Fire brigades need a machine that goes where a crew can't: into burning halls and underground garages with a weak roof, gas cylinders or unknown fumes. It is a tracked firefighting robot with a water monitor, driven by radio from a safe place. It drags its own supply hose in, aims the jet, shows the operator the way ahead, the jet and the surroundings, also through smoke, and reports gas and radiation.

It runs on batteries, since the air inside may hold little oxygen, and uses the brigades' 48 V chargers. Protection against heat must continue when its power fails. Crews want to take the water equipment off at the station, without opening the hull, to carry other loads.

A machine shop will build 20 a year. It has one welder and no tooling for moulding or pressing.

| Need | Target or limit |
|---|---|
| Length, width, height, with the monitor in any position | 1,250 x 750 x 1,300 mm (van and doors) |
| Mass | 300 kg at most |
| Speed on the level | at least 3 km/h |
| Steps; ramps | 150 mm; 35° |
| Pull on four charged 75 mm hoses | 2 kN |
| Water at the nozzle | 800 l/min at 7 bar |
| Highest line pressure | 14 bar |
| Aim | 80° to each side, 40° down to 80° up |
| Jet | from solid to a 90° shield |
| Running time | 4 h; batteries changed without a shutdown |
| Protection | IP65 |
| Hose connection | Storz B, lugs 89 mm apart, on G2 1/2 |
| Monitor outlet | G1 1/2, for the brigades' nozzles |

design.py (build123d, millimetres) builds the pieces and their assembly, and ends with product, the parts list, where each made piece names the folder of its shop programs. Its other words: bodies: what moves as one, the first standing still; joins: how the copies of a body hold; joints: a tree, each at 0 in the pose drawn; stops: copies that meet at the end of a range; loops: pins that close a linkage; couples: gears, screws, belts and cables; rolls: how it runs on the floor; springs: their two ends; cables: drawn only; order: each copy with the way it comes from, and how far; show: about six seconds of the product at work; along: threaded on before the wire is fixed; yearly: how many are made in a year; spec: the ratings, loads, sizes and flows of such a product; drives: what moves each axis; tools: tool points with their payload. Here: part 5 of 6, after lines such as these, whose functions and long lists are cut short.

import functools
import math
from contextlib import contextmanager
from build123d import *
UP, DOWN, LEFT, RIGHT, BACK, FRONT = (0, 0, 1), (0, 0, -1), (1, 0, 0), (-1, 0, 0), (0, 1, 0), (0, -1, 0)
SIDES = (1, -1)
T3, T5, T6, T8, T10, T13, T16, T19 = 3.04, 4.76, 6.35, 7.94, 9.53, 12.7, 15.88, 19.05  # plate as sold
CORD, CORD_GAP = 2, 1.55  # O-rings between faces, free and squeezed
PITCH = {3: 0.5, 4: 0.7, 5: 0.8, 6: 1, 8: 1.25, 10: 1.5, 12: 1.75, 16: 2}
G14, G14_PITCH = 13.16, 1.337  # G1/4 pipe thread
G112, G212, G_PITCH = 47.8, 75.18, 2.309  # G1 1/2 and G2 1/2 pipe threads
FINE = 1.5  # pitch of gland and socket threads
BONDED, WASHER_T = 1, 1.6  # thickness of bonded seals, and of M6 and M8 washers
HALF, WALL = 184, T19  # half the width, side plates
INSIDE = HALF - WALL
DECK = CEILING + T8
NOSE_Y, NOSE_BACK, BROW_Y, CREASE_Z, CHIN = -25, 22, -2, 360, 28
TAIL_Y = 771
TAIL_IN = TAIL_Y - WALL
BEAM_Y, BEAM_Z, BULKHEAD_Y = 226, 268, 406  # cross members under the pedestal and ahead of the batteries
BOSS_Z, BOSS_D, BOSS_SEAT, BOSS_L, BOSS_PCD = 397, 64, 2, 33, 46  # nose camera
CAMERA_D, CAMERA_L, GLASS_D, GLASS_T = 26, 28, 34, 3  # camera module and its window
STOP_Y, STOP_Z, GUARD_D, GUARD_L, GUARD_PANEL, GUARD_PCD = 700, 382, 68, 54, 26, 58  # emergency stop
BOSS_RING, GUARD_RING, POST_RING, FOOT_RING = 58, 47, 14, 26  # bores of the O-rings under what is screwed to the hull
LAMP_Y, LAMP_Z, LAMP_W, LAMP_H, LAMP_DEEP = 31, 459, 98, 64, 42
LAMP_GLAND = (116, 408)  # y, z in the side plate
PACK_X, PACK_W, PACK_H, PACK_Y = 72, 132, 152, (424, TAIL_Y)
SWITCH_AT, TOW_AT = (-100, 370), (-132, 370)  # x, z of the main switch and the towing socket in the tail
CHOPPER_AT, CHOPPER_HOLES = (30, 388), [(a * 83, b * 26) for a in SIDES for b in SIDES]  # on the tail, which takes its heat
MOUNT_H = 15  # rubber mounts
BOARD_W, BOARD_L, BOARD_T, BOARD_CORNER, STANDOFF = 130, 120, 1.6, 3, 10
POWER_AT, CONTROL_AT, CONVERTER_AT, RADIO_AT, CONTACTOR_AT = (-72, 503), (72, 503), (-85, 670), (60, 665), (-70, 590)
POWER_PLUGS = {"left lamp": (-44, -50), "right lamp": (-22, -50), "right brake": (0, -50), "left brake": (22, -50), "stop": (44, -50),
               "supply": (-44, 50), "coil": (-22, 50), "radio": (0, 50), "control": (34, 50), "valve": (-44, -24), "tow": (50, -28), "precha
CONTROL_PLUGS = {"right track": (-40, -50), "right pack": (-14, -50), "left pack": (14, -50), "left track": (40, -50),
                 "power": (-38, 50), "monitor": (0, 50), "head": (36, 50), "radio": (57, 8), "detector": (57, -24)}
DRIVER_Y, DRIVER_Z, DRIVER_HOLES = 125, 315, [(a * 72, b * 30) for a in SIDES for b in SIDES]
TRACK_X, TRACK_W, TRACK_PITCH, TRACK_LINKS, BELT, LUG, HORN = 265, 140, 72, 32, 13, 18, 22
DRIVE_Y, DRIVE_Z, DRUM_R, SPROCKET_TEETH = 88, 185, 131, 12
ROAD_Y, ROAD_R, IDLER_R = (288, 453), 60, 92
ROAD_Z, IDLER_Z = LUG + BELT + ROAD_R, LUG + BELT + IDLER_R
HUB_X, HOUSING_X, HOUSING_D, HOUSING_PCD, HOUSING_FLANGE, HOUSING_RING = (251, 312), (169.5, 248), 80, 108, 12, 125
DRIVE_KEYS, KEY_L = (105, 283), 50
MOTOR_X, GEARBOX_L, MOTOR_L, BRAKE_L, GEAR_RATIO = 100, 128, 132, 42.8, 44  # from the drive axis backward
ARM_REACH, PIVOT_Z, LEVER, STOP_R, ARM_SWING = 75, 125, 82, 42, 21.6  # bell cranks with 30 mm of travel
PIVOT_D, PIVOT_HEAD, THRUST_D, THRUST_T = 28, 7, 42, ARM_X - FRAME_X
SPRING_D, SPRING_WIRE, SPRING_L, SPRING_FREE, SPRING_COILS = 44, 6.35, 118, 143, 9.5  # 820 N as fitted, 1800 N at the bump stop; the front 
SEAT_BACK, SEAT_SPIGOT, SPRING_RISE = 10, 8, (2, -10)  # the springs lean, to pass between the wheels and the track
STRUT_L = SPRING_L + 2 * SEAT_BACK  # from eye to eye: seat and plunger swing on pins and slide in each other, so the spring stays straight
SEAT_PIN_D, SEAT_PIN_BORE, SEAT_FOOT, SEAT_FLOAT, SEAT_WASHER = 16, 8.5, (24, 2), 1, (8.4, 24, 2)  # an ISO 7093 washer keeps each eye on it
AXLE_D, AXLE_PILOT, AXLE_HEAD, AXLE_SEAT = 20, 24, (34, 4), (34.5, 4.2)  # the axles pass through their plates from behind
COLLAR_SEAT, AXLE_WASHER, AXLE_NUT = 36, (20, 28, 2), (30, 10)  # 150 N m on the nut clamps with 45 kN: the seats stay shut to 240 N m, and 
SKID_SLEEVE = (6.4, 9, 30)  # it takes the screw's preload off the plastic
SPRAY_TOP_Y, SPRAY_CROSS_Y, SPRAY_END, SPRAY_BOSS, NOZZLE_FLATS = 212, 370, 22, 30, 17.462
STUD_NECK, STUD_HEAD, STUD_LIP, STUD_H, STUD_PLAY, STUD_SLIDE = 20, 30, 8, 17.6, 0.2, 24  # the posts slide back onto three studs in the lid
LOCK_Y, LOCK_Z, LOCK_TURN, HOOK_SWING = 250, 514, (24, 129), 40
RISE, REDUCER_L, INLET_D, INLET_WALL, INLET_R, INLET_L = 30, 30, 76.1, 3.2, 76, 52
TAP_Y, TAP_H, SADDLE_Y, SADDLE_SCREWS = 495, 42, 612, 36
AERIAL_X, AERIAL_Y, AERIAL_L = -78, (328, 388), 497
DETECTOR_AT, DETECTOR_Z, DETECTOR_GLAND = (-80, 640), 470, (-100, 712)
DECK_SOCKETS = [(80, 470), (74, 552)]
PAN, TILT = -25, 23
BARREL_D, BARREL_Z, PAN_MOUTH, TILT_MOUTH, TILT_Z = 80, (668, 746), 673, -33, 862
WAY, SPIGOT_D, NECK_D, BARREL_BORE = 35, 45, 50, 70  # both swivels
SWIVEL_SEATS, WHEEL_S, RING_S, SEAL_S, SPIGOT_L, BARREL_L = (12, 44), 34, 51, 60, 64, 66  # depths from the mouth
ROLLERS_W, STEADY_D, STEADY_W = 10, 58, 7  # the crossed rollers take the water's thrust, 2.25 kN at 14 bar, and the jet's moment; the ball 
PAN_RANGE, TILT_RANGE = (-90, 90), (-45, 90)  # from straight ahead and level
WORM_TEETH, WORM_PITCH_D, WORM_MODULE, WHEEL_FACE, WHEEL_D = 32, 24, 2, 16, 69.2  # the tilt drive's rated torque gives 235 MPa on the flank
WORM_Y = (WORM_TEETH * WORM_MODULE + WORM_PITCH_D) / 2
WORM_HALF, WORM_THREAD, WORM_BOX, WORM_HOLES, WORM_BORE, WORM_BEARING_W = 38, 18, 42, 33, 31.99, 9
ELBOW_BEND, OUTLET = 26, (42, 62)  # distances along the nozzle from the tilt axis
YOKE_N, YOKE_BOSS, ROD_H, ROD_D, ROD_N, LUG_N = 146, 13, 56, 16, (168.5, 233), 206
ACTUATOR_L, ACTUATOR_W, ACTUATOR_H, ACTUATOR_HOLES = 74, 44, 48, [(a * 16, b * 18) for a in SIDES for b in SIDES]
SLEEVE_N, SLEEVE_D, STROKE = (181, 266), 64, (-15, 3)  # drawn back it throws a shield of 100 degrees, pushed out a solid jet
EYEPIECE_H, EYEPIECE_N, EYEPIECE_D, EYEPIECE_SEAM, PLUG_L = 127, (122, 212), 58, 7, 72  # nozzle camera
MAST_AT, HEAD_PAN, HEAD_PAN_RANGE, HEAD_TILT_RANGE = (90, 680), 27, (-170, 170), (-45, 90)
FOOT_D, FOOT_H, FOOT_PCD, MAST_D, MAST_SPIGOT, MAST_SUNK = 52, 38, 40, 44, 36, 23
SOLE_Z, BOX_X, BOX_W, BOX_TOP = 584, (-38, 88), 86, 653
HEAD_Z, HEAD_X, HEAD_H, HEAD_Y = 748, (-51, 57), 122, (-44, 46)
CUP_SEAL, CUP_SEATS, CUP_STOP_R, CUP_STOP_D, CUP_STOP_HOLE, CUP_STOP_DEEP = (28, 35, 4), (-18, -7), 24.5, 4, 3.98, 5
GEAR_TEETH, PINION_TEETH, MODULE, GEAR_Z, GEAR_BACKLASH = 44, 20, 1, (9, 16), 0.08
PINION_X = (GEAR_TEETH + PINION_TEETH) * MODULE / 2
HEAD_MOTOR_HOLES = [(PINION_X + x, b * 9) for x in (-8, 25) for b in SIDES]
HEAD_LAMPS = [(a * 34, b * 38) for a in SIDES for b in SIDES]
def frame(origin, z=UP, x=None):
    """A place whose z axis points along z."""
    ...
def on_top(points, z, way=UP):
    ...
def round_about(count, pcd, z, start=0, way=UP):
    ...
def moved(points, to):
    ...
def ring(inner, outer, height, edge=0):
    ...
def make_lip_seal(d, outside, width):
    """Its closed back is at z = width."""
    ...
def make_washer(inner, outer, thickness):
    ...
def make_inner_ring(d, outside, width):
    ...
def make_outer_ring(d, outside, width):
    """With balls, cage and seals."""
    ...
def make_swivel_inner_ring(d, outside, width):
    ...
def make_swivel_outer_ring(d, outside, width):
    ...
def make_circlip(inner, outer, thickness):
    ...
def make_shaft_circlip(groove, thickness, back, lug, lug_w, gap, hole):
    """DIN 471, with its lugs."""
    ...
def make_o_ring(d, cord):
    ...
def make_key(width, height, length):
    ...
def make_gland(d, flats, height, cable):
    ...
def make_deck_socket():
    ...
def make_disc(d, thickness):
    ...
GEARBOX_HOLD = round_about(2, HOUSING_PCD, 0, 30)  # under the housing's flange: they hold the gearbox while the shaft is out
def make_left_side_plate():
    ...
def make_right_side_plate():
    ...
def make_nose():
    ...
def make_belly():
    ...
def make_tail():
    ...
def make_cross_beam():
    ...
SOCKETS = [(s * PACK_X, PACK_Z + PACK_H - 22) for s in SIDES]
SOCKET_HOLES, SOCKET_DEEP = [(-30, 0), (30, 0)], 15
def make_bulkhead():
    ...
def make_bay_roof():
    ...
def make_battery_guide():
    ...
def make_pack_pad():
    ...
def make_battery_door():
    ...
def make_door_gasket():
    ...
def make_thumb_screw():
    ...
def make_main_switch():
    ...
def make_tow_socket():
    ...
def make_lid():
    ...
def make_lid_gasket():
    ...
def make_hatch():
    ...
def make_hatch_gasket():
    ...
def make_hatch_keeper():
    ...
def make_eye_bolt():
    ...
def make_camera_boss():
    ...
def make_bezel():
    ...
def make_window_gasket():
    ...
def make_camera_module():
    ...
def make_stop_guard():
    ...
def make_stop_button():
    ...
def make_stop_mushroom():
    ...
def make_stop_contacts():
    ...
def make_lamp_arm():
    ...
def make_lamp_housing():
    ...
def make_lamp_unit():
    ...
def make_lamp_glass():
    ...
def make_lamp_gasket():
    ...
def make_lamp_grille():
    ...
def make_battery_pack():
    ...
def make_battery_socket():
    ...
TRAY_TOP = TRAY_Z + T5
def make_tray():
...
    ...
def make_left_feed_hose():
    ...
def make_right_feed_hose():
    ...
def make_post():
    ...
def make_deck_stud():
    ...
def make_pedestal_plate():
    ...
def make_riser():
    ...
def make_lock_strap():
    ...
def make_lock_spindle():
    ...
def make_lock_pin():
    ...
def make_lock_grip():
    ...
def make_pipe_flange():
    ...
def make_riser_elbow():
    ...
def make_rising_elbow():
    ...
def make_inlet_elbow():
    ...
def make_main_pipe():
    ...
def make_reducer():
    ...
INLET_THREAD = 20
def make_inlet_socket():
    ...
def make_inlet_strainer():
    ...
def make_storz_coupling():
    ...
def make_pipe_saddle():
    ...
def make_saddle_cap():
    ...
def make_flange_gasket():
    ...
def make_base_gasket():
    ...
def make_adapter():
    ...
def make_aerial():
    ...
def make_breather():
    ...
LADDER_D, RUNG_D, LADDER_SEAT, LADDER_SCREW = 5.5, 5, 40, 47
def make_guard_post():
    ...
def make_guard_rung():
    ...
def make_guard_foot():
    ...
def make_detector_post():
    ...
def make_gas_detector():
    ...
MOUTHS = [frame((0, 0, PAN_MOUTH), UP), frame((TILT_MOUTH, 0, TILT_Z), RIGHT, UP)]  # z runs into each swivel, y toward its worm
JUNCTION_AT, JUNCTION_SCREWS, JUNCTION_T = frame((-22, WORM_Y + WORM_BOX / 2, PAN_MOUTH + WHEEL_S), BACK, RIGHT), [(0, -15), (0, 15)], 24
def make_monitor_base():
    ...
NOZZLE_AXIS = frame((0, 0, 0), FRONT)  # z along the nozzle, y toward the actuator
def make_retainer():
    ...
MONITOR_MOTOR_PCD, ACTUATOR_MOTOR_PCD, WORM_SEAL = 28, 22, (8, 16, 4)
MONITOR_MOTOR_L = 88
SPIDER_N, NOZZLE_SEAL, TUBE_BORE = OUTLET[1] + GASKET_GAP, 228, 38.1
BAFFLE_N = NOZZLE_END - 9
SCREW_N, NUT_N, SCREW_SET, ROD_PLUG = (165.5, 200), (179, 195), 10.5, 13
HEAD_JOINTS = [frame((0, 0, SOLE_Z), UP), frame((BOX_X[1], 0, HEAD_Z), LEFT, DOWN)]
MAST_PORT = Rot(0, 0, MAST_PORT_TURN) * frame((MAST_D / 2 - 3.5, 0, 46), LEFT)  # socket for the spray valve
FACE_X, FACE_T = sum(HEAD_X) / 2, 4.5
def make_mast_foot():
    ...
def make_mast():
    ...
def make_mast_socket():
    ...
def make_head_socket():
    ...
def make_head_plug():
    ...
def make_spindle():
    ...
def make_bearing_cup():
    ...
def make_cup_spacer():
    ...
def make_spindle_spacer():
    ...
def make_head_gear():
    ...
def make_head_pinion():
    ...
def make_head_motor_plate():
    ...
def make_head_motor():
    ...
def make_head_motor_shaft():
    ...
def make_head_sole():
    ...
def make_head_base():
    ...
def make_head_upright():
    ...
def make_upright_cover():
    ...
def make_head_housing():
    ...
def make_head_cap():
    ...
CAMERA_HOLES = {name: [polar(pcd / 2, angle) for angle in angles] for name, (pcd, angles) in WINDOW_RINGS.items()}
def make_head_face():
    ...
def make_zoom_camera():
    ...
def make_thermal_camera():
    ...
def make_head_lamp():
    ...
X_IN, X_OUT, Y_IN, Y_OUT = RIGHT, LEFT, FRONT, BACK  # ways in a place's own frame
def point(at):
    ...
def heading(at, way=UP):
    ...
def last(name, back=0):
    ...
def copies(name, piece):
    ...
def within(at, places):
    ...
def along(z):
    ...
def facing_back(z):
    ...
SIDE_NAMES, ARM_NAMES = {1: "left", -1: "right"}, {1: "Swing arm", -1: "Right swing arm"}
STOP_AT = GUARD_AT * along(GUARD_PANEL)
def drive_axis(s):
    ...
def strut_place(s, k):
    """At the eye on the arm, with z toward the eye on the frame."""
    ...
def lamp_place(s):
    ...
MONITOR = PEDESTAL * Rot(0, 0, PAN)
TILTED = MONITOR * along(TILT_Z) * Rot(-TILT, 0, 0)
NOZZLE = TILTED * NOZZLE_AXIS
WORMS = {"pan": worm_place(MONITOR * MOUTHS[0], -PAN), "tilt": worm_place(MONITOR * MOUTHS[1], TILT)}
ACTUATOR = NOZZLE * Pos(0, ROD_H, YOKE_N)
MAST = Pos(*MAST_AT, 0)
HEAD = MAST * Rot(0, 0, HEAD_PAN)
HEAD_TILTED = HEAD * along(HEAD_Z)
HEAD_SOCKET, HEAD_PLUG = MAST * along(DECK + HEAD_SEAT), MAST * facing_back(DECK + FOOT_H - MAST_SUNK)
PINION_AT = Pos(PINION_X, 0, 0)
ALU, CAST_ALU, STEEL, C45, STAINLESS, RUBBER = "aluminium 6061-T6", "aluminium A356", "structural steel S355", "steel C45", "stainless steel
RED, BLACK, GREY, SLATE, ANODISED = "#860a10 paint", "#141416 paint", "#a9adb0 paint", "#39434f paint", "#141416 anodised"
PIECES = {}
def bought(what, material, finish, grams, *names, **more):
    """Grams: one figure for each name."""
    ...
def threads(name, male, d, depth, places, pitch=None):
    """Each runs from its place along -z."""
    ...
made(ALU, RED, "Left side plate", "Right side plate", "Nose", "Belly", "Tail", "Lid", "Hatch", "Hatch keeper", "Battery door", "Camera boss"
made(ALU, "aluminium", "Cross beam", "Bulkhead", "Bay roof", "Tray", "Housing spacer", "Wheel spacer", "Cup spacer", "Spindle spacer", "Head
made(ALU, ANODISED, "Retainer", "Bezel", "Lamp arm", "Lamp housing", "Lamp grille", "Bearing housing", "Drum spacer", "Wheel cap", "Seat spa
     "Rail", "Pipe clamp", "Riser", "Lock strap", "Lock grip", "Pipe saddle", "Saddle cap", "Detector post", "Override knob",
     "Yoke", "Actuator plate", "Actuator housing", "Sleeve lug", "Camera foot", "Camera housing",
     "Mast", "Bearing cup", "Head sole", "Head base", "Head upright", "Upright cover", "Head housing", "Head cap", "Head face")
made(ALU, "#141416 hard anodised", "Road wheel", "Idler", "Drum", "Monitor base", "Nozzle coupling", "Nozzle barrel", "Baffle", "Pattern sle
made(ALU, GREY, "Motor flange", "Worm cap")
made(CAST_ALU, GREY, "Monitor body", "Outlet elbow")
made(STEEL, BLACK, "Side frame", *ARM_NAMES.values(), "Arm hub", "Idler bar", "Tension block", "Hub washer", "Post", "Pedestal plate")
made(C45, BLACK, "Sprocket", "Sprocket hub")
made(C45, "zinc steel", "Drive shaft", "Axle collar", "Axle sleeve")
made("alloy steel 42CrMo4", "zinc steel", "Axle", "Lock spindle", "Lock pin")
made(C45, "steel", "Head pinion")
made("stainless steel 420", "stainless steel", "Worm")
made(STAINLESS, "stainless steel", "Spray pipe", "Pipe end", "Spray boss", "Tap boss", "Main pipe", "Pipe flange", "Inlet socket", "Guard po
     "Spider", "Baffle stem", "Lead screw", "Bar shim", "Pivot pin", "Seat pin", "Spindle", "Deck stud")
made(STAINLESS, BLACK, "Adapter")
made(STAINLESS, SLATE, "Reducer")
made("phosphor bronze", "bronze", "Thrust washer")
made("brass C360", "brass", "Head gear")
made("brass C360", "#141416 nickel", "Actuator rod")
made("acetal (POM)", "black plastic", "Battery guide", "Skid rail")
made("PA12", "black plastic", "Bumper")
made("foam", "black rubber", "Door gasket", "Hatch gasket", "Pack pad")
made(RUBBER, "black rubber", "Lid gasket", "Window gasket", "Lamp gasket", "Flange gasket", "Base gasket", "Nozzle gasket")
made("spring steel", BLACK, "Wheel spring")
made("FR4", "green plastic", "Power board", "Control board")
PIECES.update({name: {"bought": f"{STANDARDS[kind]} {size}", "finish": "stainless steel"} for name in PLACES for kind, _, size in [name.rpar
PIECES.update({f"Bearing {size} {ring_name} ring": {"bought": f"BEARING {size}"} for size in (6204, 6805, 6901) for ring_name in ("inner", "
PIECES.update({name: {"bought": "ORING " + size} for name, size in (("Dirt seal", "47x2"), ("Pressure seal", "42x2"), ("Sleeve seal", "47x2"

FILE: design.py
PIECES.update({name + " seal": {"bought": f"ORING {d}x{CORD}"} for name, d in (("Housing", HOUSING_RING), ("Boss", BOSS_RING), ("Guard", GUARD_RING), ("Post", POST_RING), ("Foot", FOOT_RING))})
for seal_d, seal_size in ((4, "4.5 x 7"), (5, "5.7 x 9"), (8, "8.7 x 14"), (10, "10.7 x 16")):
    bought(f"bonded seal M{seal_d}, {seal_size} x 1, nitrile", "steel", "zinc steel", None, f"Bonded seal {seal_d}")  # steel ring and rubber lip drawn as one
bought("grooved pin ISO 8740 12 x 26, steel", "steel", "zinc steel", None, "Stop pin")  # its three grooves grip the hole; drawn plain
bought("ball bearing 6007-2RS, 35 x 62 x 14", "steel", "steel", (50, 105), "Bearing 6007 inner ring", "Bearing 6007 outer ring")
bought("ball bearing 6809-2RS, 45 x 58 x 7, stainless", "stainless steel", "steel", (14, 26), "Bearing 6809 inner ring", "Bearing 6809 outer ring")
bought("crossed roller bearing 45 x 70 x 10, one-piece rings, sealed, 11.3 kN static", "steel", "steel", (45, 90), "Bearing 4510 inner ring", "Bearing 4510 outer ring")
bought("angular contact ball bearing 7002, 15 x 32 x 9, stainless", "stainless steel", "steel", (10, 21), "Bearing 7002 inner ring", "Bearing 7002 outer ring")
bought("throated worm wheel, module 2, 32 teeth, for a single-start right-hand worm of 24 mm, bronze CuSn12, ordered with bore 45 and two keyways", "phosphor bronze", "bronze", None, "Worm wheel")
bought("wrapped composite bush 28 x 32 x 20", "steel", "zinc steel", None, "Pivot bush")
bought("spacer sleeve 6.4 x 9 x 30, stainless", STAINLESS, "stainless steel", None, "Skid sleeve")
bought("shaft circlip DIN 471 12 x 1", "spring steel", "blackened steel", None, "Screw circlip")
bought("bore circlip DIN 472 62 x 2", "spring steel", "blackened steel", None, "Bore circlip")
bought("shaft circlip DIN 471 35 x 1.5", "spring steel", "blackened steel", None, "Drive circlip")
bought("support washer DIN 988 S 20 x 28 x 2, hardened", "spring steel", "blackened steel", None, "Axle washer")
bought("snap ring SW 45 x 1.5 for shafts, stainless", "stainless spring steel", "steel", None, "Snap ring", flexible=True)
bought("rotary shaft seal 40 x 62 x 7, type AS, nbr", "rubber NBR", "black rubber", None, "Shaft seal")
bought("rotary shaft seal 28 x 35 x 4, nbr", "rubber NBR", "black rubber", None, "Cup seal")
bought("rotary shaft seal 8 x 16 x 4, nbr", "rubber NBR", "black rubber", None, "Worm seal")
bought("double-lip rod wiper 16 x 22 x 4, metal-cased, nbr", "rubber NBR", "black rubber", None, "Rod seal")
for key_name, key_size in (("Gearbox key", "8 x 7 x 50"), ("Hub key", "10 x 8 x 50"), ("Swivel key", "6 x 4 x 20")):
    bought(f"parallel key DIN6885 A {key_size}, steel C45", C45, "steel", None, key_name)
bought("extra large washer ISO 7094, 13.5 x 44 x 4", "steel", "zinc steel", None, "Clamping washer")
bought("large washer ISO 7093, 8.4 x 24 x 2, stainless", STAINLESS, "stainless steel", None, "Seat washer")
bought("lifting eye bolt M8, drop-forged stainless steel", STAINLESS, "stainless steel", None, "Eye bolt")
bought("knurled thumb screw DIN 464 M6 x 20, stainless", STAINLESS, "stainless steel", None, "Thumb screw")
for post_length in (10, 20):
    bought(f"hexagonal brass pillar {post_length} long, tapped M3 right through", "brass", "brass", None, f"Standoff M3x{post_length}")
    threads(f"Standoff M3x{post_length}", False, 3, post_length, [along(post_length)])
bought("rubber mount 15 x 15, M4 stud and M4 thread", "rubber NR", "black rubber", 4, "Rubber mount")
bought("cable gland M20 x 1.5, cable 7 to 13 mm, IP68", "PA6", "black plastic", None, "Gland")
bought("cable gland M12 x 1.5, cable 3 to 6.5 mm, IP68", "PA6", "black plastic", None, "Small gland")
bought("pressure-equalising membrane vent M16 x 1.5, IP68", "PA6", "black plastic", None, "Breather")
bought("toothed rubber track belt 140 x 72, with 32 steel cores on steel cord, heat resistant", "rubber", "black rubber", 13000, "Track", flexible=True)
bought("bevel and planetary gearbox 44:1, hollow shaft 30, 300 N m", "steel", "grey paint", (7200, 1100, 780), "Gearbox", "Gearbox output", "Gearbox input")
bought("brushless motor 48 V 600 W, 3000 rpm, 1.9 N m, 6.7 N m peak, with Hall sensors, thermistor and encoder", "steel", "black paint", (3100, 1100), "Track motor", "Track motor rotor")
bought("spring-applied brake 6 N m, 24 V 25 W, bore 14, 103 x 42.8", "steel", "zinc steel", (1356, 144), "Brake", "Brake disc")
bought("brushless motor controller 48 V, 40 A, 75 A peak, CAN, with 24 V logic supply and enable input", "aluminium", "black paint", 700, "Motor controller")
bought("braking chopper with its resistor, for a 48 V bus, cuts in at 57 V, 50 A peak, 12 A on a heat sink", "aluminium", "aluminium", 750, "Braking chopper")
bought("lithium-ion battery pack 48 V 20 Ah, with protection board, 80 A fuse, ideal diode, thermistor and alarm contact", "aluminium", "black paint", 11500, "Battery pack")
bought("floating blind-mate battery socket, 2 poles 120 A and 4 signal pins", "PA6", "black plastic", 35, "Battery socket")
bought("sealed junction box with four M12 sockets, IP67", "PA6", "#a9adb0 plastic", 85, "Junction box")
bought("circular socket with plug, 5 poles, M16 x 1.5, IP67", "PA6", "black plastic", None, "Mast socket")
bought("circular socket with plug, 19 poles, M20 x 1.5, IP67", "PA6", "black plastic", None, "Deck socket")
bought("socket M20 x 1.5, 26 poles, IP68 also when open, with fixed plug M20 x 1.5 without latch, its insert turnable to the key", STAINLESS, "stainless steel", (20, 25), "Head socket", "Head plug")
bought("circular socket with cap, 2 poles 5 A, M16 x 1.5, IP67", "PA6", "black plastic", None, "Tow socket")
bought("push-pull socket with straight plug, 6 poles, M20 x 1.5, IP68", STAINLESS, "stainless steel", 22, "Camera socket")
bought("push-pull socket with straight plug, 6 poles, M20 x 1.5, IP68", "PA6", "black plastic", 18, "Camera plug")
bought("DC converter 48 V to 24 V, 15 A, with input fuse and remote switch input", "aluminium", "aluminium", 380, "Converter")
bought("radio link 24 V 12 W, with video encoder and network switch", "aluminium", "aluminium", 520, "Radio")
bought("two-pole contactor 48 V 150 A, coil 24 V 4 W, with mirror contact", "PA6", "black plastic", 110, "Contactor")
bought("emergency stop button 22 mm, mushroom 56 mm, latching, IP67", "PA6", "#c0141c plastic", (12, 45), "Stop button", "Stop mushroom")
bought("piezo main switch M22 x 1, latching, 48 V 0.2 A, with sealing ring, IP68", STAINLESS, "stainless steel", 30, "Main switch")
bought("contact block 2 NC, 24 V 6 A, for 22 mm buttons", "PA6", "black plastic", 35, "Stop contacts")
bought("LED floodlight module 24 V 20 W, two reflectors", "aluminium", "chrome", 120, "Lamp unit")
bought("toughened glass 77.4 x 43.4 x 3", "glass", "clear", None, "Lamp glass")
bought("toughened glass disc 34 x 3", "glass", "clear", None, "Camera glass")
bought("germanium window 34 x 3", "glass", "#23262b plastic", None, "Germanium window")
bought("camera module 12 V 2 W, wide angle", "aluminium", "black plastic", 25, "Camera module")
bought("zoom camera block 12 V 4 W, VISCA control over RS-485", "aluminium", "black plastic", 160, "Zoom camera")
bought("thermal camera core 12 V 2 W", "aluminium", "black plastic", 95, "Thermal camera")
bought("LED lamp 24 V 3 W, M16 x 1.5, IP67", "aluminium", "chrome", 11, "Head lamp")
bought("collinear aerial 2.4 GHz, M16 x 1.5 foot", "PA6", "black plastic", 90, "Aerial")
bought("aerial spring foot 20 x 54, M5 stud, socket 5.6, 2 N m, stainless", STAINLESS, "stainless steel", 55, "Guard foot")
bought("gas and radiation detector 24 V 2 W, RS-485", "ABS", "black plastic", 250, "Gas detector")
bought("welding elbow 90 degrees, 48.3 x 3.7, R57, stainless 304", STAINLESS, "stainless steel", None, "Riser elbow")
bought("welding elbow 30 degrees, 48.3 x 3.7, R57, stainless 304", STAINLESS, "stainless steel", None, "Rising elbow")
bought("welding elbow 60 degrees, 76.1 x 3.2, R76, stainless 304", STAINLESS, SLATE, None, "Inlet elbow")
bought("Storz B fixed coupling DIN 14308, with a 2 1/2 inch pipe thread inside", "aluminium", SLATE, None, "Storz coupling")
bought("conical inlet strainer for 2 1/2 inch couplings, 70 long, holes 1.5 mm, stainless", STAINLESS, "stainless steel", None, "Inlet strainer")
bought("full-cone spray nozzle G1/4, 4 l/min at 7 bar, brass", "brass", "brass", None, "Spray nozzle")
bought("angle ball valve G1/4, 16 bar, with gear motor 24 V 5 W, 2 N m, 5 s, normally open: it opens without power, IP67", "brass", BLACK, (420, 20), "Spray valve", "Spray valve ball")
bought("fluted knob 20 x 12 with M5 stud", "PA6", "#c0141c plastic", 4, "Spray valve knob")
bought("hose tee G1/4 for 8 mm hose, stainless", STAINLESS, "stainless steel", None, "Hose tee")
bought("quick-release hose elbow G1/4 for 8 mm hose, stainless", STAINLESS, "stainless steel", None, "Hose elbow")  # nipple and coupler drawn as one
bought("braided stainless hose with crimp ferrules, EPDM liner, bore 8, 20 bar", RUBBER, "stainless steel", None, "Left feed hose", "Right feed hose", flexible=True)
bought("planetary gear motor 36 x 88, 24 V 1.5 A, 105 rpm, 1.4 N m, keyed shaft, with battery-free multi-turn absolute encoder, RS-485, IP67", "steel", "black paint", (480, 9), "Pan motor", "Pan motor shaft")

bought("planetary gear motor 36 x 88, 24 V 1.5 A, 56 rpm, 2.3 N m, keyed shaft, with battery-free multi-turn absolute encoder, RS-485, IP67", "steel", "black paint", (480, 9), "Tilt motor", "Tilt motor shaft")
bought("planetary gear motor 30 x 62, 24 V 1 A, 220 rpm, 0.4 N m, with battery-free multi-turn absolute encoder, RS-485, IP67", "steel", "steel", (210, 4), "Pattern motor", "Pattern motor shaft")
bought("worm gear motor 24 V 0.3 A, 10 rpm, 1 N m, 46 x 32, shaft 6 mm, self-locking, with open-collector encoder 5 to 24 V", "steel", "zinc steel", (165, 8), "Head motor", "Head motor shaft")

ORIGIN = [Location()]
for stud_name, stud_d, stud_length, stud_pitch in (("Eye bolt", 8, 13, None), ("Thumb screw", 6, 20, None), ("Rubber mount", 4, 8, None), ("Gland", 20, 7, FINE), ("Small gland", 12, 7, FINE),
                                                   ("Deck socket", 20, 7, FINE), ("Head socket", 20, 7, FINE), ("Head plug", 20, 7, FINE), ("Camera socket", 20, 7, FINE), ("Tow socket", 16, 10, FINE), ("Spray valve", G14, 9, G14_PITCH), ("Spray valve knob", 5, 7, None),
                                                   ("Breather", 16, 7, FINE), ("Mast socket", 16, 6, FINE), ("Aerial", 16, 7, FINE), ("Head lamp", 16, 18, FINE), ("Stop button", 22, 16, 1),
                                                   ("Main switch", 22, 22, 1), ("Guard foot", 5, 8, None), ("Spray nozzle", G14, 10, G14_PITCH), ("Hose tee", G14, 9, G14_PITCH), ("Hose elbow", G14, 9, G14_PITCH)):
    threads(stud_name, True, stud_d, stud_length, ORIGIN, stud_pitch)
threads("Rubber mount", False, 4, 6, [along(MOUNT_H)])
threads("Stop contacts", False, 22, 12.5, [along(-4)], 1)
threads("Gearbox", False, 8, 18, round_about(6, HOUSING_PCD, INSIDE))
threads("Gearbox", False, 6, 14, within(along(INSIDE), GEARBOX_HOLD))
threads("Gearbox", False, 6, 16, within(input_axis(GEARBOX_L), on_top(GEARBOX_SCREWS, 0)))
threads("Track motor", False, 5, 11, round_about(3, BRAKE_PCD, MOTOR_L, 90))
for motor_name, motor_pcd in (("Pan motor", MONITOR_MOTOR_PCD), ("Tilt motor", MONITOR_MOTOR_PCD), ("Pattern motor", ACTUATOR_MOTOR_PCD + 2)):
    threads(motor_name, False, 3, 7, round_about(4, motor_pcd, 0))
threads("Head motor", False, 3, 5, on_top(moved(HEAD_MOTOR_HOLES, (-PINION_X, 0)), 0, DOWN))
for camera_name, camera_holes in CAMERA_HOLES.items():
    threads(camera_name, False, 3, 7, on_top(camera_holes, 0))
threads("Gas detector", False, 8, 15, [facing_back(0)])
threads("Storz coupling", False, G212, INLET_THREAD, [facing_back(0)], G_PITCH)
threads("Spray valve", False, G14, 12, [TEE_AT], G14_PITCH)
threads("Spray valve", False, 5, 9, [VALVE_KNOB])
threads("Deck stud", False, 10, STUD_H, [along(STUD_H)])
threads("Guard foot", False, 4, 5.2, [frame((8, 0, LADDER_SCREW), LEFT)])
for boss_name, boss_height in (("Pipe end", SPRAY_END), ("Spray boss", SPRAY_BOSS), ("Tap boss", TAP_H)):
    threads(boss_name, False, G14, 13, [along(boss_height)], G14_PITCH)
threads("Rail", False, 8, T10, on_top([(0, LOCK_Y)], T10))
threads("Axle", True, AXLE_D, AXLE_THREAD[1] - AXLE_THREAD[0], [along(AXLE_THREAD[1])], FINE)
threads("Lock spindle", True, 8, T8 + 3.5, [along(-5)])
threads("Lock pin", True, 8, 16, [along(26)])
threads("Lock grip", False, 8, 19, [facing_back(0)])
threads("Detector post", True, 8, 9.5, [along(DETECTOR_Z - DECK + 12)])
threads("Inlet socket", True, G212, INLET_THREAD - 4, [along(INLET_L)], G_PITCH)
threads("Outlet elbow", True, G112, OUTLET[1] - OUTLET[0] - 4, [NOZZLE_AXIS * along(OUTLET[1])], G_PITCH)
threads("Nozzle coupling", False, G112, SPIDER_N - OUTLET[0] - 4.2, [along(SPIDER_N - 4)], G_PITCH)
threads("Baffle stem", True, 8, 14.5, [along(SPIDER_N + T6 - 2.5)])
threads("Baffle stem", True, 8, 9.5, [along(BAFFLE_N + 12)])
threads("Baffle", False, 8, 14, [facing_back(0)])
threads("Lead screw", True, 8, SCREW_N[1] - SCREW_N[0], [along(SCREW_N[1] - YOKE_N)])
threads("Actuator rod", False, 8, NUT_N[1] - NUT_N[0], [along(NUT_N[1])])
threads("Actuator rod", False, 10, ROD_PLUG, [along(ROD_N[1])])


# ================================================================ how it moves
def joint(name, on, at, limits=None, way=UP, kind="hinge", moves=None, **more):
    return {"name": name, "type": kind, "on": on, "moves": moves or name, "at": point(at), "axis": heading(at, way), **({"range": list(limits)} if limits else {}), **more}


JOINTS, LOOPS, COUPLES, STOPS, SPRINGS, DRIVES = [], [], [], [], [], []
for number, (hand, side_name) in enumerate(SIDE_NAMES.items(), 1):
    track_name, rotor_name, across = side_name + " track", side_name + " rotor", lambda y, z: frame((hand * TRACK_X, y, z), LEFT)
    JOINTS += [joint(track_name, "hull", across(DRIVE_Y, DRIVE_Z)), joint(rotor_name, "hull", drive_axis(hand) * input_axis(GEARBOX_L)), joint(side_name + " idler", "hull", across(IDLER_Y, IDLER_Z))]
    COUPLES += [{"follows": rotor_name, "drive": track_name, "ratio": hand * GEAR_RATIO, "between": [f"Gearbox input-{number}", f"Gearbox output-{number}"], "unit": True},
                {"follows": side_name + " idler", "drive": track_name, "between": [f"Idler-{number}", f"Drum-{2 * number}"], "belt": f"Track-{number}"}]
    DRIVES.append({"joint": track_name, "by": [f"Track motor-{number}", f"Track motor rotor-{number}"], "rated": 72, "peak": 250, "speed": 408, "brake": True})
    for place, (road_y, pivot_at) in enumerate(zip(ROAD_Y, PIVOTS)):
        arm_name, wheel_name, count = f"{side_name} arm {place + 1}", f"{side_name} road wheel {place + 1}", 2 * number + place - 1
        JOINTS += [joint(arm_name, "hull", across(*pivot_at), (0, ARM_SWING), DOWN), joint(wheel_name, arm_name, across(road_y, ROAD_Z))]
        COUPLES.append({"follows": wheel_name, "drive": track_name, "between": [f"Road wheel-{count}", f"Drum-{2 * number}"], "belt": f"Track-{number}"})
        STOPS += [{"joint": arm_name, "at": end, "between": [f"{ARM_NAMES[hand]}-{place + 1}", f"Stop pin-{count}"]} for end in (0, ARM_SWING)]
        seat_name, plunger_name, strut_at = f"{side_name} spring seat {place + 1}", f"{side_name} plunger {place + 1}", strut_place(hand, place)
        JOINTS += [joint(seat_name, "hull", strut_at * along(STRUT_L), way=X_OUT), joint(plunger_name, seat_name, strut_at, kind="slide")]
        LOOPS.append({"between": [plunger_name, arm_name], "at": point(strut_at), "axis": list(LEFT)})
        SPRINGS.append({"copy": f"Wheel spring-{count}", "from": [plunger_name, point(strut_at * along(SEAT_BACK))], "to": [seat_name, point(strut_at * along(SEAT_BACK + SPRING_L))]})
JOINTS += [joint("pan", "hull", MONITOR * MOUTHS[0], [a - PAN for a in PAN_RANGE]),
           joint("pan worm", "pan", WORMS["pan"]),
           joint("tilt", "pan", TILTED, [a - TILT for a in TILT_RANGE], X_IN),
           joint("tilt worm", "pan", WORMS["tilt"]),
           joint("pattern", "tilt", NOZZLE * along(LUG_N), STROKE, kind="slide", moves="sleeve"),
           joint("lead screw", "tilt", ACTUATOR),
           joint("head pan", "hull", HEAD * HEAD_JOINTS[0], [a - HEAD_PAN for a in HEAD_PAN_RANGE], moves="turret"),
           joint("head pan pinion", "turret", HEAD * HEAD_JOINTS[0] * PINION_AT),
           joint("head tilt", "turret", HEAD * HEAD_JOINTS[1], HEAD_TILT_RANGE, DOWN, moves="head"),
           joint("head tilt pinion", "turret", HEAD * HEAD_JOINTS[1] * PINION_AT),
           joint("stop button", "hull", STOP_AT, (-4, 0), kind="slide", moves="mushroom", holds_by=["Stop mushroom-1", "Stop button-1"]),
           joint("spray valve", "hull", VALVE_AT * BALL_AT, (0, 90))]
COUPLES += [{"follows": "pan worm", "drive": "pan", "ratio": -WORM_TEETH, "between": ["Worm-2", "Worm wheel-1"]},
            {"follows": "tilt worm", "drive": "tilt", "ratio": WORM_TEETH, "between": ["Worm-1", "Worm wheel-2"]},
            {"follows": "lead screw", "drive": "pattern", "ratio": -360 / PITCH[8], "between": ["Lead screw-1", "Actuator rod-1"]},
            {"follows": "head pan pinion", "drive": "head pan", "ratio": GEAR_TEETH / PINION_TEETH, "between": ["Head pinion-1", "Head gear-1"]},
            {"follows": "head tilt pinion", "drive": "head tilt", "ratio": GEAR_TEETH / PINION_TEETH, "between": ["Head pinion-2", "Head gear-2"]}]
STOPS += [{"joint": "pattern", "at": end, "between": ["Set screw M5x8-1", "Nozzle barrel-1"]} for end in STROKE]
STOPS += [{"joint": "pan", "at": end - PAN, "between": ["Retainer-1", last("Dowel 6x16", back)]} for end, back in zip(PAN_RANGE, (1, 0))]
STOPS += [{"joint": "tilt", "at": end - TILT, "between": ["Outlet elbow-1", "Retainer-2"]} for end in TILT_RANGE]
STOPS += [{"joint": "head pan", "at": end - HEAD_PAN, "between": ["Bearing cup-1", "Dowel 4x10-1"]} for end in HEAD_PAN_RANGE]
STOPS += [{"joint": "head tilt", "at": end, "between": [f"Dowel 4x10-{pin}", "Bearing cup-2"]} for end, pin in zip(HEAD_TILT_RANGE, (2, 3))]
DRIVES += [{"joint": "pan", "by": ["Pan motor-1", "Pan motor shaft-1"], "rated": 20, "peak": 40, "speed": 19},
           {"joint": "tilt", "by": ["Tilt motor-1", "Tilt motor shaft-1"], "rated": 33, "peak": 60, "speed": 10.5},
           {"joint": "pattern", "by": ["Pattern motor-1", "Pattern motor shaft-1"], "rated": 250, "peak": 450, "speed": 4.5},
           {"joint": "head pan", "by": ["Head motor-1", "Head motor shaft-1"], "rated": 2, "peak": 4, "speed": 27},
           {"joint": "head tilt", "by": ["Head motor-2", "Head motor shaft-2"], "rated": 2, "peak": 4, "speed": 27},
           {"joint": "spray valve", "by": ["Spray valve-1", "Spray valve ball-1"], "rated": 2, "peak": 2, "speed": 18}]

# ================================================================ wiring
def cable(d, *stops, finish="black rubber"):
    """Each stop is (body, point, direction), or a bare point of the hull; there the cable runs from the stop before toward the next."""
    stops = [stop if isinstance(stop[0], str) else ("hull", stop) for stop in stops]
    spots = [Vector(*stop[1]) for stop in stops]
    ways = [Vector(*stop[2]) if len(stop) > 2 else (spots[k + 1] - spots[k]).normalized() + (spots[k] - spots[k - 1]).normalized() for k, stop in enumerate(stops)]
    return {"d": d, "finish": finish, "through": [[stop[0], [round(v, 2) for v in spot], [round(v, 3) for v in way.normalized()]] for stop, spot, way in zip(stops, spots, ways)]}


def fixed(spot, way):
    return "hull", spot, way


def carried(body, at, spot, way=None):
    return (body, point(at * Pos(*spot)), *([heading(at, way)] if way else []))


def plug(board, name, way=DOWN):
    at, plugs = (POWER_AT, POWER_PLUGS) if board == "power" else (CONTROL_AT, CONTROL_PLUGS)
    return fixed((*moved([plugs[name]], at)[0], TRAY_TOP + STANDOFF + BOARD_T), way)


def over_deck(at, dx=0, dy=0, way=DOWN):
    """At a deck socket's plug."""
    return fixed((at[0] + dx, at[1] + dy, DECK + 46), way)


def under_deck(at, dx=0, dy=0):
    return fixed((at[0] + dx, at[1] + dy, DECK - 7), DOWN)


def contactor_stud(s, way):
    return fixed((CONTACTOR_AT[0] + s * 11, CONTACTOR_AT[1], TRAY_TOP + 60), way)


def radio_port(x, z=22):
    return fixed((RADIO_AT[0] + x, RADIO_AT[1] - 44, TRAY_TOP + z), BACK)


def side_cables(s):
    side, socket_y, case_y = SIDE_NAMES[s], BULKHEAD_Y + T13 / 2 - SOCKET_DEEP, DRIVER_Y + 64
    lamp, lane = lamp_place(s), POWER_AT[0] + POWER_PLUGS[side + " lamp"][0]
    return [cable(11, fixed((s * PACK_X, socket_y, SOCKETS[0][1]), FRONT), fixed((s * 62, 340, 298 + 6 * s), UP), (s * 30 - 40, 392, 362 + 8 * s), (-72 + s * 9, 500, 366 + 8 * s), contactor_stud(-1, BACK), finish="orange rubber"),
            cable(11, contactor_stud(1, (0.3 + 0.2 * s, -1, 0.3)), (-20 + s * 24, 500, 392), (s * 60, 400, 395), (s * 108, 290, 345), fixed((s * 118, BEAM_Y + 8, 330), (s * 0.15, -1, 0)), fixed((s * 130, case_y, 330), (s * 0.3, -1, 0)), finish="orange rubber"),
            cable(11, fixed((s * (INSIDE - 40), 150, 290), (-s, 0, 0)), (s * 66, 176, 284), (s * 40, BEAM_Y, 248), (s * 46, 268, 226), fixed((s * 74, 290, 208), (s, 0.4, -0.6))),
            cable(5, fixed((s * 130, case_y, 352), (-s * 0.4, 1, 0)), (s * 112, BEAM_Y + 10, 356), (s * 100, 330, 385), (CONTROL_AT[0] + s * 40, 418, 353), plug("control", side + " track")),
            cable(5, fixed((s * MOTOR_X, 372, DRIVE_Z + BRAKE_D / 2), UP), (s * 100, 376, 290), (s * 60 - 20, 398, 329), (POWER_AT[0] + POWER_PLUGS[side + " brake"][0], 431, 339), plug("power", side + " brake")),
            cable(6, carried("hull", lamp, (0, 0, 8 - LAMP_DEEP), DOWN), carried("hull", lamp, (0, 0, -LAMP_DEEP - 22), DOWN), fixed((s * 246, 122, 434), DOWN),
                  fixed((s * (HALF + 22), *LAMP_GLAND), (-s, 0, 0)), fixed((s * (INSIDE - 4), *LAMP_GLAND), (-s, 0, 0)), (s * 110, 160, 392), fixed((s * 90, BEAM_Y, 372), BACK),
                  (lane + 30 + s * 40, 340, 372), (lane, 418, 353), plug("power", side + " lamp")),
            cable(4, fixed((s * (PACK_X - 14), socket_y, SOCKETS[0][1]), FRONT), fixed((s * 46, 370, 278), UP), (s * 30 + 24, 388, 330), (CONTROL_AT[0] + CONTROL_PLUGS[side + " pack"][0] - 6, 428, 348), plug("control", side + " pack"))]


def in_mast(dx, dy, way):
    """At the back of the head's plug."""
    return fixed(point(Pos(dx, dy, 7) * HEAD_PLUG), way)


def head_lead(d, dx, dy, *stops):
    """From the foot's socket, round a loop that gives slack while the lid stands on edge."""
    loop = [(70, 668, 378), (26, 648, 372), (14, 606, 376)]
    return cable(d, fixed(point(Pos(dx, dy, -7) * HEAD_SOCKET), DOWN), fixed((MAST_AT[0] + dx, MAST_AT[1] + dy, 414), DOWN), *[(x + dx, y + dy, z) for x, y, z in loop], *stops)


def up_the_mast(dx, dy):
    return in_mast(dx, dy, UP), fixed((MAST_AT[0] + dx, MAST_AT[1] + dy, SOLE_Z + 16), UP)


def into_upright(s):
    return [carried("turret", HEAD, *stop) for stop in (((5, s * 13, 628),), ((34, s * 21.5, 640), LEFT), ((76, s * 18, 640.5), LEFT), ((104, s * 17, 642),), ((128, s * 24, 666), UP))]


JUNCTION = MONITOR * JUNCTION_AT

# Rails (a supply's two conductors, or a loom's many, are drawn as one round cable, simplified):
#   48 V, 100 A peak: two packs, each with 80 A fuse and ideal diode -> blind-mate sockets -> 2 x 10 mm2 each -> contactor -> 2 x 10 mm2 to each motor controller.
#   Precharge: a two-pole relay on the power board bridges the contactor through a fuse and 47 ohms (1.2 A, 0.2 s into 4.4 mF). The contactor closes only when
#   the controllers report the bus within 0.5 V, so on under 10 A; its mirror contact must have read open before, or the drives stay off.
#   The diodes pass no braking current: the chopper, on the controllers' side of the contactor by 2 x 6 mm2, takes it (550 W backing down 20 degrees at full speed; nose down, the speed limit leaves less) and the hull its heat.
#   24 V, 15 A: converter, fed from the packs ahead of the contactor and turned on by the main switch -> power board, with a self-resetting fuse in each branch.
#   The logic's branch stays in the hull, and a diode and a capacitor on each board carry its 3.3 V and 5 V through a short in any other.
#   Each lead that leaves the hull has a fuse of its own, and a signal from it meets a diode or a transceiver that bears 70 V. Two regulators give the cameras 12 V, 1 A each.
# Loads:
#   Track motors (15 A, 52 A peak), Hall sensors and encoders: their controllers (40 A, 75 A peak), by one hybrid cable each; the controllers hang on the CAN bus, which stays in the hull.
#   Brakes (1 A each), contactor coil (0.2 A) and precharge relay: switches on the power board, all fed through one contact of the stop button, which so cuts the drives and applies the brakes.
#   Its other contact feeds the controllers' enable inputs, which take the torque away even if the contactor has welded.
#   A watchdog keeps every switch off at power-up, and 0.2 s after the controller falls silent. 24 V at the towing socket lifts the brakes alone.
#   Tilt sensor, on the control board: over 10 degrees the track motors' controllers hold the pull to 2 kN, and nose down the speed to 1 km/h; both limits also hold while it is silent.
#   Floodlights (0.8 A each) and spray valve (0.2 A, by the socket on the mast): switches on the power board. Power holds the valve shut, so any loss of it opens the sprays.
#   Radio (0.5 A): a fused outlet there; two coaxial leads go to the aerials.
#   Pan and tilt motors (1.5 A each) and pattern motor (1 A): three bridges on the control board, each limited to its drive's peak torque and also fed through the stop button,
#   by the monitor loom and the junction box. Their absolute encoders share an RS-485 pair and are zeroed once, at the works: the jet does not move at a start, or when they fail to answer.
#   Head motors (0.3 A each), their encoders, the four lamps, both head cameras and the RS-485 pair for zoom and focus: the control board, by the loom in the mast.
#   The head alone finds its zero at each start: it runs slowly against a stop until the encoder stands still.
#   Each pack's thermistor and alarm contact: the control board, by a lead from its socket. With a thermistor on that board they warn the operator at 50 C, before a pack cuts out.
#   Nose and nozzle cameras: supply and video by one cable each, to the radio's encoder. Gas detector: 24 V and RS-485 from the control board, by a gland in the lid.
CABLES = [
    *side_cables(1), *side_cables(-1),
    cable(7, contactor_stud(-1, (-1, 0.3, 0)), (-122, 606, 350), fixed((CONVERTER_AT[0] - 24, CONVERTER_AT[1] - 40, TRAY_TOP + 20), (0.4, 1, -0.4))),
    cable(7, fixed((CONVERTER_AT[0] - 37, CONVERTER_AT[1] - 10, TRAY_TOP + 20), (-1, -0.3, 0.3)), (-148, 626, 346), (-135, 583, 358), plug("power", "supply")),
    cable(4, plug("power", "coil", UP), fixed((CONTACTOR_AT[0] - 10, CONTACTOR_AT[1] - 19.5, TRAY_TOP + 36), (0.6, 0.8, 0.2))),
    *[cable(4, contactor_stud(s, (-0.7, -0.7, 0.6)), (-98 + 8 * s, 560, 386 + 4 * s), (-126, 524 + 2 * s, 364 + 4 * s), plug("power", "precharge")) for s in SIDES],
    cable(5, plug("power", "radio", UP), (-50, 561, 340), (0, 590, 333), radio_port(-42)),
    cable(7, plug("power", "control", UP), fixed((-2, 553, 348), LEFT), plug("control", "power")),
    cable(5, fixed((HALF + GUARD_PANEL - 52, STOP_Y, STOP_Z), RIGHT), (90, 708, 388), (24, 676, 412), (-30, 540, 412), (-28, 468, 373), plug("power", "stop")),
    cable(4, fixed((SWITCH_AT[0], TAIL_Y - 22, SWITCH_AT[1]), FRONT), (-108, 728, 352), fixed((CONVERTER_AT[0] - 24, CONVERTER_AT[1] + 40, TRAY_TOP + 20), (0, -1, -0.6))),
    cable(5, plug("control", "radio", UP), (130, 545, 345), (112, 590, 330), radio_port(44)),
    cable(5, fixed((0, BOSS_SEAT - BOSS_L + CAMERA_L, BOSS_Z), BACK), fixed((0, NOSE_BACK + 4, BOSS_Z), BACK), fixed((0, BEAM_Y, 370), BACK), (14, BULKHEAD_Y, 372), (34, 540, 372), radio_port(-22)),
    *[cable(4, fixed((AERIAL_X, y, DECK - 7), DOWN), (AERIAL_X + 6, y + 16, 406 - 6 * k), (-60, 470, 407 - 6 * k), (10 + 8 * k, 580, 380 - 6 * k), radio_port(-10 + 10 * k, 30)) for k, y in enumerate(AERIAL_Y)],
    cable(9, contactor_stud(1, (1, 0.2, 0.5)), (-10, 606, 392), (24, 670, 396), fixed((CHOPPER_AT[0], TAIL_IN - 24, CHOPPER_AT[1]), BACK), finish="orange rubber"),
    cable(4, fixed((TOW_AT[0], TAIL_Y - 10, TOW_AT[1]), FRONT), fixed((TOW_AT[0], TAIL_IN - 10, TOW_AT[1]), FRONT), (-126, 660, 392), (-100, 560, 402), (-40, 493, 385), plug("power", "tow")),
    # pigtails of the deck sockets
    cable(7, under_deck(DECK_SOCKETS[0]), (76, 500, 385), (70, 580, 342), radio_port(14)),
    cable(9, under_deck(DECK_SOCKETS[1]), plug("control", "monitor")),
    head_lead(7, 1.5, -1.5, (50, 582, 386), (96, 574, 376), plug("control", "head")),
    head_lead(3, -3, 3, (20, 572, 398), (-10, 540, 422), (-104, 498, 395), plug("power", "valve")),
    # monitor
    cable(5, carried("tilt", NOZZLE, (0, EYEPIECE_H, EYEPIECE_N[1] - CAMERA_L), DOWN), carried("tilt", NOZZLE, (0, EYEPIECE_H, EYEPIECE_N[0] + 7), DOWN)),
    cable(11, carried("tilt", NOZZLE, (0, EYEPIECE_H, EYEPIECE_N[0] - PLUG_L), DOWN), ("tilt", (12, 214, 962)), (46, 262, 868), (68, 310, 745),
          (70, 365, 640), (66, 402, 566), (60, 446, 596), (76, 474, 556), over_deck(DECK_SOCKETS[0])),
    cable(11, carried("tilt", ACTUATOR, (0, 0, -T5 - 62), DOWN), carried("tilt", ACTUATOR, (0, 0, -T5 - ACTUATOR_L - 32), DOWN), ("tilt", (16, 182, 888)), ("pan", (96, 166, 822)), ("pan", (86, 182, 772)),
          carried("pan", JUNCTION, (-15, 60, 12), LEFT)),  # its loop keeps a bend of 3.5 diameters with the nozzle upright
    cable(11, carried("pan", JUNCTION, (-15, 42, 12), RIGHT), ("pan", (66, 232, 716)), (96, 268, 640), (66, 262, 596), (24, 262, 570), (40, 296, 526), (94, 312, 514), (150, 362, 520), (182, 453, 518),
          (176, 543, 518), (136, 596, 526), (90, 584, 532), over_deck(DECK_SOCKETS[1])),
    cable(5, carried("pan", MONITOR, (-WORM_HALF - T5 - MONITOR_MOTOR_L + 10, WORM_Y + 18, PAN_MOUTH + WHEEL_S), BACK), carried("pan", MONITOR, (-96, 84, 719)), carried("pan", JUNCTION, (15, 24, 12), RIGHT)),
    cable(5, carried("pan", MONITOR, (TILT_MOUTH - WHEEL_S - 12, WORM_Y + 13.4, TILT_Z - WORM_HALF - T5 - MONITOR_MOTOR_L + 10), (-1, 1.2, 0.6)), carried("pan", MONITOR, (-76, 84, 761)),
          carried("pan", JUNCTION, (15, 66, 12), RIGHT)),
    # camera head
    cable(5, *up_the_mast(0, 3), *into_upright(1), carried("turret", HEAD, (128, 24, 712), UP), carried("turret", HEAD, (121, 9, 741)), carried("turret", HEAD, (100, 0, HEAD_Z), RIGHT),
          carried("head", HEAD_TILTED, (52, 0, 0), RIGHT), carried("head", HEAD_TILTED, (FACE_X + 20, -2, 14), (-1, 0, 0.6))),
    cable(4, *up_the_mast(-3.5, -2), carried("turret", HEAD, (4, -2, 622)), carried("turret", HEAD, (PINION_X - 14.5, -2, 630), LEFT)),
    cable(4, *up_the_mast(3.5, -2), *into_upright(-1), carried("turret", HEAD, (130, -25, 682)), carried("turret", HEAD, (130, -16, 698), (0, 1, 1))),
    cable(4, carried("head", HEAD_TILTED, (FACE_X - 20, 8, 14), RIGHT), carried("head", HEAD_TILTED, (FACE_X - 36, 0, -2)), carried("head", HEAD_TILTED, (FACE_X - 20, -12, -18), LEFT)),
    *[cable(3, carried("head", HEAD_TILTED, (FACE_X + math.copysign(20, x), -10, math.copysign(34, z)), (x, 0, 0)), carried("head", HEAD_TILTED, (FACE_X + x, HEAD_Y[0] + 16.5 - FACE_T, z), FRONT)) for x, z in HEAD_LAMPS],
    # spray valve and gas detector
    cable(9, carried("hull", VALVE_AT, (-40, 18, 50), (0.4, 1, -0.4)), (0, 560, 545), carried("hull", MAST * along(DECK + FOOT_H) * MAST_PORT, (0, 0, 32), DOWN)),
    cable(3, carried("hull", MAST * along(DECK + FOOT_H) * MAST_PORT, (0, 0, -6), (0, -0.6, -1)), in_mast(-2, -5, DOWN)),
    cable(5, fixed((DETECTOR_AT[0] - 16, DETECTOR_AT[1] + 20, DETECTOR_Z + 30), BACK), fixed((*DETECTOR_GLAND, DECK + 26), DOWN), under_deck(DETECTOR_GLAND), (-60, 680, 412), (60, 610, 402), (125, 511, 380), plug("control", "detector")),
]

if __name__ == "__main__":
    assembly = Compound(children=[
        *copies("Belly", make_belly()),  # Belly
        *copies("Nose", make_nose()),  # Nose
        *copies("Boss seal", make_o_ring(BOSS_RING, CORD)),  # Boss seal
        *copies("Camera boss", make_camera_boss()),  # Camera boss
        *copies("Camera module", make_camera_module()),  # Camera module
        *copies("Window gasket", make_window_gasket()),  # Window gasket
        *copies("Camera glass", make_disc(GLASS_D, GLASS_T)),  # Camera glass
        *copies("Bezel", make_bezel()),  # Bezel
        *copies("Eye bolt", make_eye_bolt()),  # Eye bolt
        *copies("Battery guide", make_battery_guide()),  # Battery guide
        *copies("Pack pad", make_pack_pad()),  # Pack pad
        *copies("Bulkhead", make_bulkhead()),  # Bulkhead
        *copies("Battery socket", make_battery_socket()),  # Battery socket
        *copies("Bay roof", make_bay_roof()),  # Bay roof
        *copies("Tail", make_tail()),  # Tail
        *copies("Left side plate", make_left_side_plate()),  # Left side plate
        *copies("Motor controller", make_motor_controller()),  # Motor controller
        *copies("Gearbox", make_gearbox()),  # Gearbox
        *copies("Gearbox output", make_gearbox_output()),  # Gearbox output
        *copies("Gearbox input", make_gearbox_input()),  # Gearbox input
        *copies("Track motor", make_track_motor()),  # Track motor
        *copies("Track motor rotor", make_track_motor_rotor()),  # Track motor rotor
        *copies("Brake", make_brake()),  # Brake
        *copies("Brake disc", make_brake_disc()),  # Brake disc
        *copies("Bearing housing", make_bearing_housing()),  # Bearing housing
        *copies("Housing seal", make_o_ring(HOUSING_RING, CORD)),  # Housing seal
        *copies("Bearing 6007 inner ring", make_inner_ring(35, 62, 14)),  # Bearing 6007 inner ring
        *copies("Bearing 6007 outer ring", make_outer_ring(35, 62, 14)),  # Bearing 6007 outer ring
        *copies("Housing spacer", make_housing_spacer()),  # Housing spacer
        *copies("Bore circlip", make_circlip(56, 65, 2)),  # Bore circlip
        *copies("Drive shaft", make_drive_shaft()),  # Drive shaft
        *copies("Drive circlip", make_shaft_circlip(33, 1.5, 3.9, 5.6, 5, 5, 2.5)),  # Drive circlip
        *copies("Shaft seal", make_shaft_seal()),  # Shaft seal
        *copies("Gearbox key", make_key(8, 7, KEY_L)),  # Gearbox key
        *copies("Hub key", make_key(10, 8, KEY_L)),  # Hub key
        *copies("Bonded seal 8", make_washer(8.7, 14, BONDED)),  # Bonded seal 8
        *copies("Guard seal", make_o_ring(GUARD_RING, CORD)),  # Guard seal
        *copies("Stop guard", make_stop_guard()),  # Stop guard
        *copies("Bonded seal 4", make_washer(4.5, 7, BONDED)),  # Bonded seal 4
        *copies("Stop button", make_stop_button()),  # Stop button
        *copies("Stop mushroom", make_stop_mushroom()),  # Stop mushroom
        *copies("Stop contacts", make_stop_contacts()),  # Stop contacts
        *copies("Cross beam", make_cross_beam()),  # Cross beam
        *copies("Right side plate", make_right_side_plate()),  # Right side plate
        *copies("Main switch", make_main_switch()),  # Main switch
        *copies("Tow socket", make_tow_socket()),  # Tow socket
        *copies("Braking chopper", make_braking_chopper()),  # Braking chopper
        *copies("Rubber mount", make_rubber_mount()),  # Rubber mount
        *copies("Tray", make_tray()),  # Tray
        *copies("Power board", make_power_board()),  # Power board
        *copies("Control board", make_control_board()),  # Control board
        *copies("Converter", make_converter()),  # Converter
        *copies("Radio", make_radio()),  # Radio
        *copies("Contactor", make_contactor()),  # Contactor
        *copies("Battery pack", make_battery_pack()),  # Battery pack
        *copies("Door gasket", make_door_gasket()),  # Door gasket
        *copies("Battery door", make_battery_door()),  # Battery door
        *copies("Thumb screw", make_thumb_screw()),  # Thumb screw
        *copies("Hatch gasket", make_hatch_gasket()),  # Hatch gasket
        *copies("Hatch", make_hatch()),  # Hatch
        *copies("Hatch keeper", make_hatch_keeper()),  # Hatch keeper
        *copies("Lid gasket", make_lid_gasket()),  # Lid gasket
        *copies("Lid", make_lid()),  # Lid
        *copies("Post seal", make_o_ring(POST_RING, CORD)),  # Post seal
        *copies("Post", make_post()),  # Post
        *copies("Foot seal", make_o_ring(FOOT_RING, CORD)),  # Foot seal
        *copies("Mast foot", make_mast_foot()),  # Mast foot
        *copies("Bonded seal 5", make_washer(5.7, 9, BONDED)),  # Bonded seal 5
        *copies("Bonded seal 10", make_washer(10.7, 16, BONDED)),  # Bonded seal 10
        *copies("Deck stud", make_deck_stud()),  # Deck stud

        *copies("Deck socket", make_deck_socket()),  # Deck socket
        *copies("Detector post", make_detector_post()),  # Detector post
        *copies("Gland", make_gland(20, 24, 30, 13)),  # Gland
        *copies("Breather", make_breather()),  # Breather
        *copies("Rail", make_rail()),  # Rail
        *copies("Lock strap", make_lock_strap()),  # Lock strap
        *copies("Pipe saddle", make_pipe_saddle()),  # Pipe saddle
        *copies("Pipe flange", make_pipe_flange()),  # Pipe flange
        *copies("Riser elbow", make_riser_elbow()),  # Riser elbow
        *copies("Main pipe", make_main_pipe()),  # Main pipe
        *copies("Rising elbow", make_rising_elbow()),  # Rising elbow
        *copies("Reducer", make_reducer()),  # Reducer
        *copies("Inlet elbow", make_inlet_elbow()),  # Inlet elbow
        *copies("Inlet socket", make_inlet_socket()),  # Inlet socket
        *copies("Tap boss", make_tap_boss()),  # Tap boss
        *copies("Spray valve", make_spray_valve()),  # Spray valve
        *copies("Spray valve ball", make_spray_valve_ball()),  # Spray valve ball
        *copies("Spray valve knob", make_spray_valve_knob()),  # Spray valve knob
        *copies("Hose tee", make_hose_tee()),  # Hose tee
        *copies("Inlet strainer", make_inlet_strainer()),  # Inlet strainer
        *copies("Storz coupling", make_storz_coupling()),  # Storz coupling
        *copies("Flange gasket", make_flange_gasket()),  # Flange gasket
        *copies("Adapter", make_adapter()),  # Adapter
        *copies("Pedestal plate", make_pedestal_plate()),  # Pedestal plate
        *copies("Riser", make_riser()),  # Riser
        *copies("Saddle cap", make_saddle_cap()),  # Saddle cap
        *copies("Spray pipe", make_spray_pipe()),  # Spray pipe
        *copies("Pipe end", make_pipe_end()),  # Pipe end
        *copies("Spray boss", make_spray_boss()),  # Spray boss
        *copies("Pipe clamp", make_pipe_clamp()),  # Pipe clamp
        *copies("Spray nozzle", make_spray_nozzle()),  # Spray nozzle
        *copies("Hose elbow", make_hose_elbow()),  # Hose elbow
        *copies("Left feed hose", make_left_feed_hose()),  # Left feed hose
        *copies("Right feed hose", make_right_feed_hose()),  # Right feed hose
        *copies("Side frame", make_side_frame()),  # Side frame
        *copies("Stop pin", make_stop_pin()),  # Stop pin
        *copies("Swing arm", make_swing_arm()),  # Swing arm
        *copies("Right swing arm", make_right_swing_arm()),  # Right swing arm
        *copies("Arm hub", make_arm_hub()),  # Arm hub
        *copies("Pivot seal", make_o_ring(PIVOT_D, 2.5)),  # Pivot seal
        *copies("Thrust washer", make_thrust_washer()),  # Thrust washer
        *copies("Skid rail", make_skid_rail()),  # Skid rail
        *copies("Skid sleeve", ring(*SKID_SLEEVE)),  # Skid sleeve
        *copies("Pivot bush", make_pivot_bush()),  # Pivot bush
        *copies("Spring seat", make_spring_seat()),  # Spring seat
        *copies("Spring plunger", make_spring_plunger()),  # Spring plunger
        *copies("Seat pin", make_seat_pin()),  # Seat pin
        *copies("Seat washer", make_washer(*SEAT_WASHER)),  # Seat washer
        *copies("Pivot pin", make_pivot_pin()),  # Pivot pin
        *copies("Seat spacer", make_seat_spacer()),  # Seat spacer
        *copies("Wheel spring", make_wheel_spring()),  # Wheel spring
        *copies("Axle", make_axle()),  # Axle
        *copies("Road wheel", make_road_wheel()),  # Road wheel
        *copies("Bearing 6204 inner ring", make_inner_ring(20, 47, 14)),  # Bearing 6204 inner ring
        *copies("Bearing 6204 outer ring", make_outer_ring(20, 47, 14)),  # Bearing 6204 outer ring
        *copies("Wheel spacer", make_wheel_spacer()),  # Wheel spacer
        *copies("Axle collar", make_axle_collar()),  # Axle collar
        *copies("Axle sleeve", make_axle_sleeve()),  # Axle sleeve
        *copies("Axle washer", make_washer(*AXLE_WASHER)),  # Axle washer
        *copies("Wheel cap", make_wheel_cap()),  # Wheel cap
        *copies("Tension block", make_tension_block()),  # Tension block
        *copies("Bar shim", make_bar_shim()),  # Bar shim
        *copies("Idler bar", make_idler_bar()),  # Idler bar
        *copies("Clamping washer", make_washer(13.5, 44, 4)),  # Clamping washer
        *copies("Idler", make_idler()),  # Idler
        *copies("Sprocket hub", make_sprocket_hub()),  # Sprocket hub
        *copies("Sprocket", make_sprocket()),  # Sprocket
        *copies("Drum spacer", make_drum_spacer()),  # Drum spacer
        *copies("Drum", make_drum()),  # Drum
        *copies("Hub washer", make_hub_washer()),  # Hub washer
        *copies("Track", make_track()),  # Track
        *copies("Lamp housing", make_lamp_housing()),  # Lamp housing
        *copies("Lamp unit", make_lamp_unit()),  # Lamp unit
        *copies("Lamp gasket", make_lamp_gasket()),  # Lamp gasket
        *copies("Lamp glass", make_lamp_glass()),  # Lamp glass
        *copies("Lamp grille", make_lamp_grille()),  # Lamp grille
        *copies("Small gland", make_gland(12, 15, 20, 6.5)),  # Small gland
        *copies("Lamp arm", make_lamp_arm()),  # Lamp arm
        *copies("Head sole", make_head_sole()),  # Head sole
        *copies("Bearing cup", make_bearing_cup()),  # Bearing cup
        *copies("Cup seal", make_lip_seal(*CUP_SEAL)),  # Cup seal
        *copies("Bearing 6805 inner ring", make_inner_ring(25, 37, 7)),  # Bearing 6805 inner ring
        *copies("Bearing 6805 outer ring", make_outer_ring(25, 37, 7)),  # Bearing 6805 outer ring
        *copies("Cup spacer", make_cup_spacer()),  # Cup spacer
        *copies("Spindle spacer", make_spindle_spacer()),  # Spindle spacer
        *copies("Spindle", make_spindle()),  # Spindle
        *copies("Head gear", make_head_gear()),  # Head gear
        *copies("Head motor", make_head_motor()),  # Head motor
        *copies("Head motor shaft", make_head_motor_shaft()),  # Head motor shaft
        *copies("Head motor plate", make_head_motor_plate()),  # Head motor plate
        *copies("Head pinion", make_head_pinion()),  # Head pinion
        *copies("Mast", make_mast()),  # Mast
        *copies("Mast seal", make_o_ring(33, 2)),  # Mast seal
        *copies("Head base", make_head_base()),  # Head base
        *copies("Mast socket", make_mast_socket()),  # Mast socket
        *copies("Head socket", make_head_socket()),  # Head socket
        *copies("Head plug", make_head_plug()),  # Head plug
        *copies("Head upright", make_head_upright()),  # Head upright
        *copies("Head housing", make_head_housing()),  # Head housing
        *copies("Upright cover", make_upright_cover()),  # Upright cover
        *copies("Head cap", make_head_cap()),  # Head cap
        *copies("Head face", make_head_face()),  # Head face
        *copies("Zoom camera", make_zoom_camera()),  # Zoom camera
        *copies("Germanium window", make_disc(GLASS_D, GLASS_T)),  # Germanium window
        *copies("Thermal camera", make_thermal_camera()),  # Thermal camera
        *copies("Head lamp", make_head_lamp()),  # Head lamp
        *copies("Lock spindle", make_lock_spindle()),  # Lock spindle
        *copies("Lock pin", make_lock_pin()),  # Lock pin
        *copies("Lock grip", make_lock_grip()),  # Lock grip
        *copies("Gas detector", make_gas_detector()),  # Gas detector
        *copies("Aerial", make_aerial()),  # Aerial
        *copies("Guard foot", make_guard_foot()),  # Guard foot
        *copies("Guard post", make_guard_post()),  # Guard post
        *copies("Guard rung", make_guard_rung()),  # Guard rung
        *copies("Base gasket", make_base_gasket()),  # Base gasket
        *copies("Monitor base", make_monitor_base()),  # Monitor base
        *copies("Dirt seal", make_o_ring(47, 2)),  # Dirt seal
        *copies("Retainer", make_retainer()),  # Retainer
        *copies("Bearing 4510 inner ring", make_swivel_inner_ring(SPIGOT_D, BARREL_BORE, ROLLERS_W)),  # Bearing 4510 inner ring
        *copies("Bearing 4510 outer ring", make_swivel_outer_ring(SPIGOT_D, BARREL_BORE, ROLLERS_W)),  # Bearing 4510 outer ring
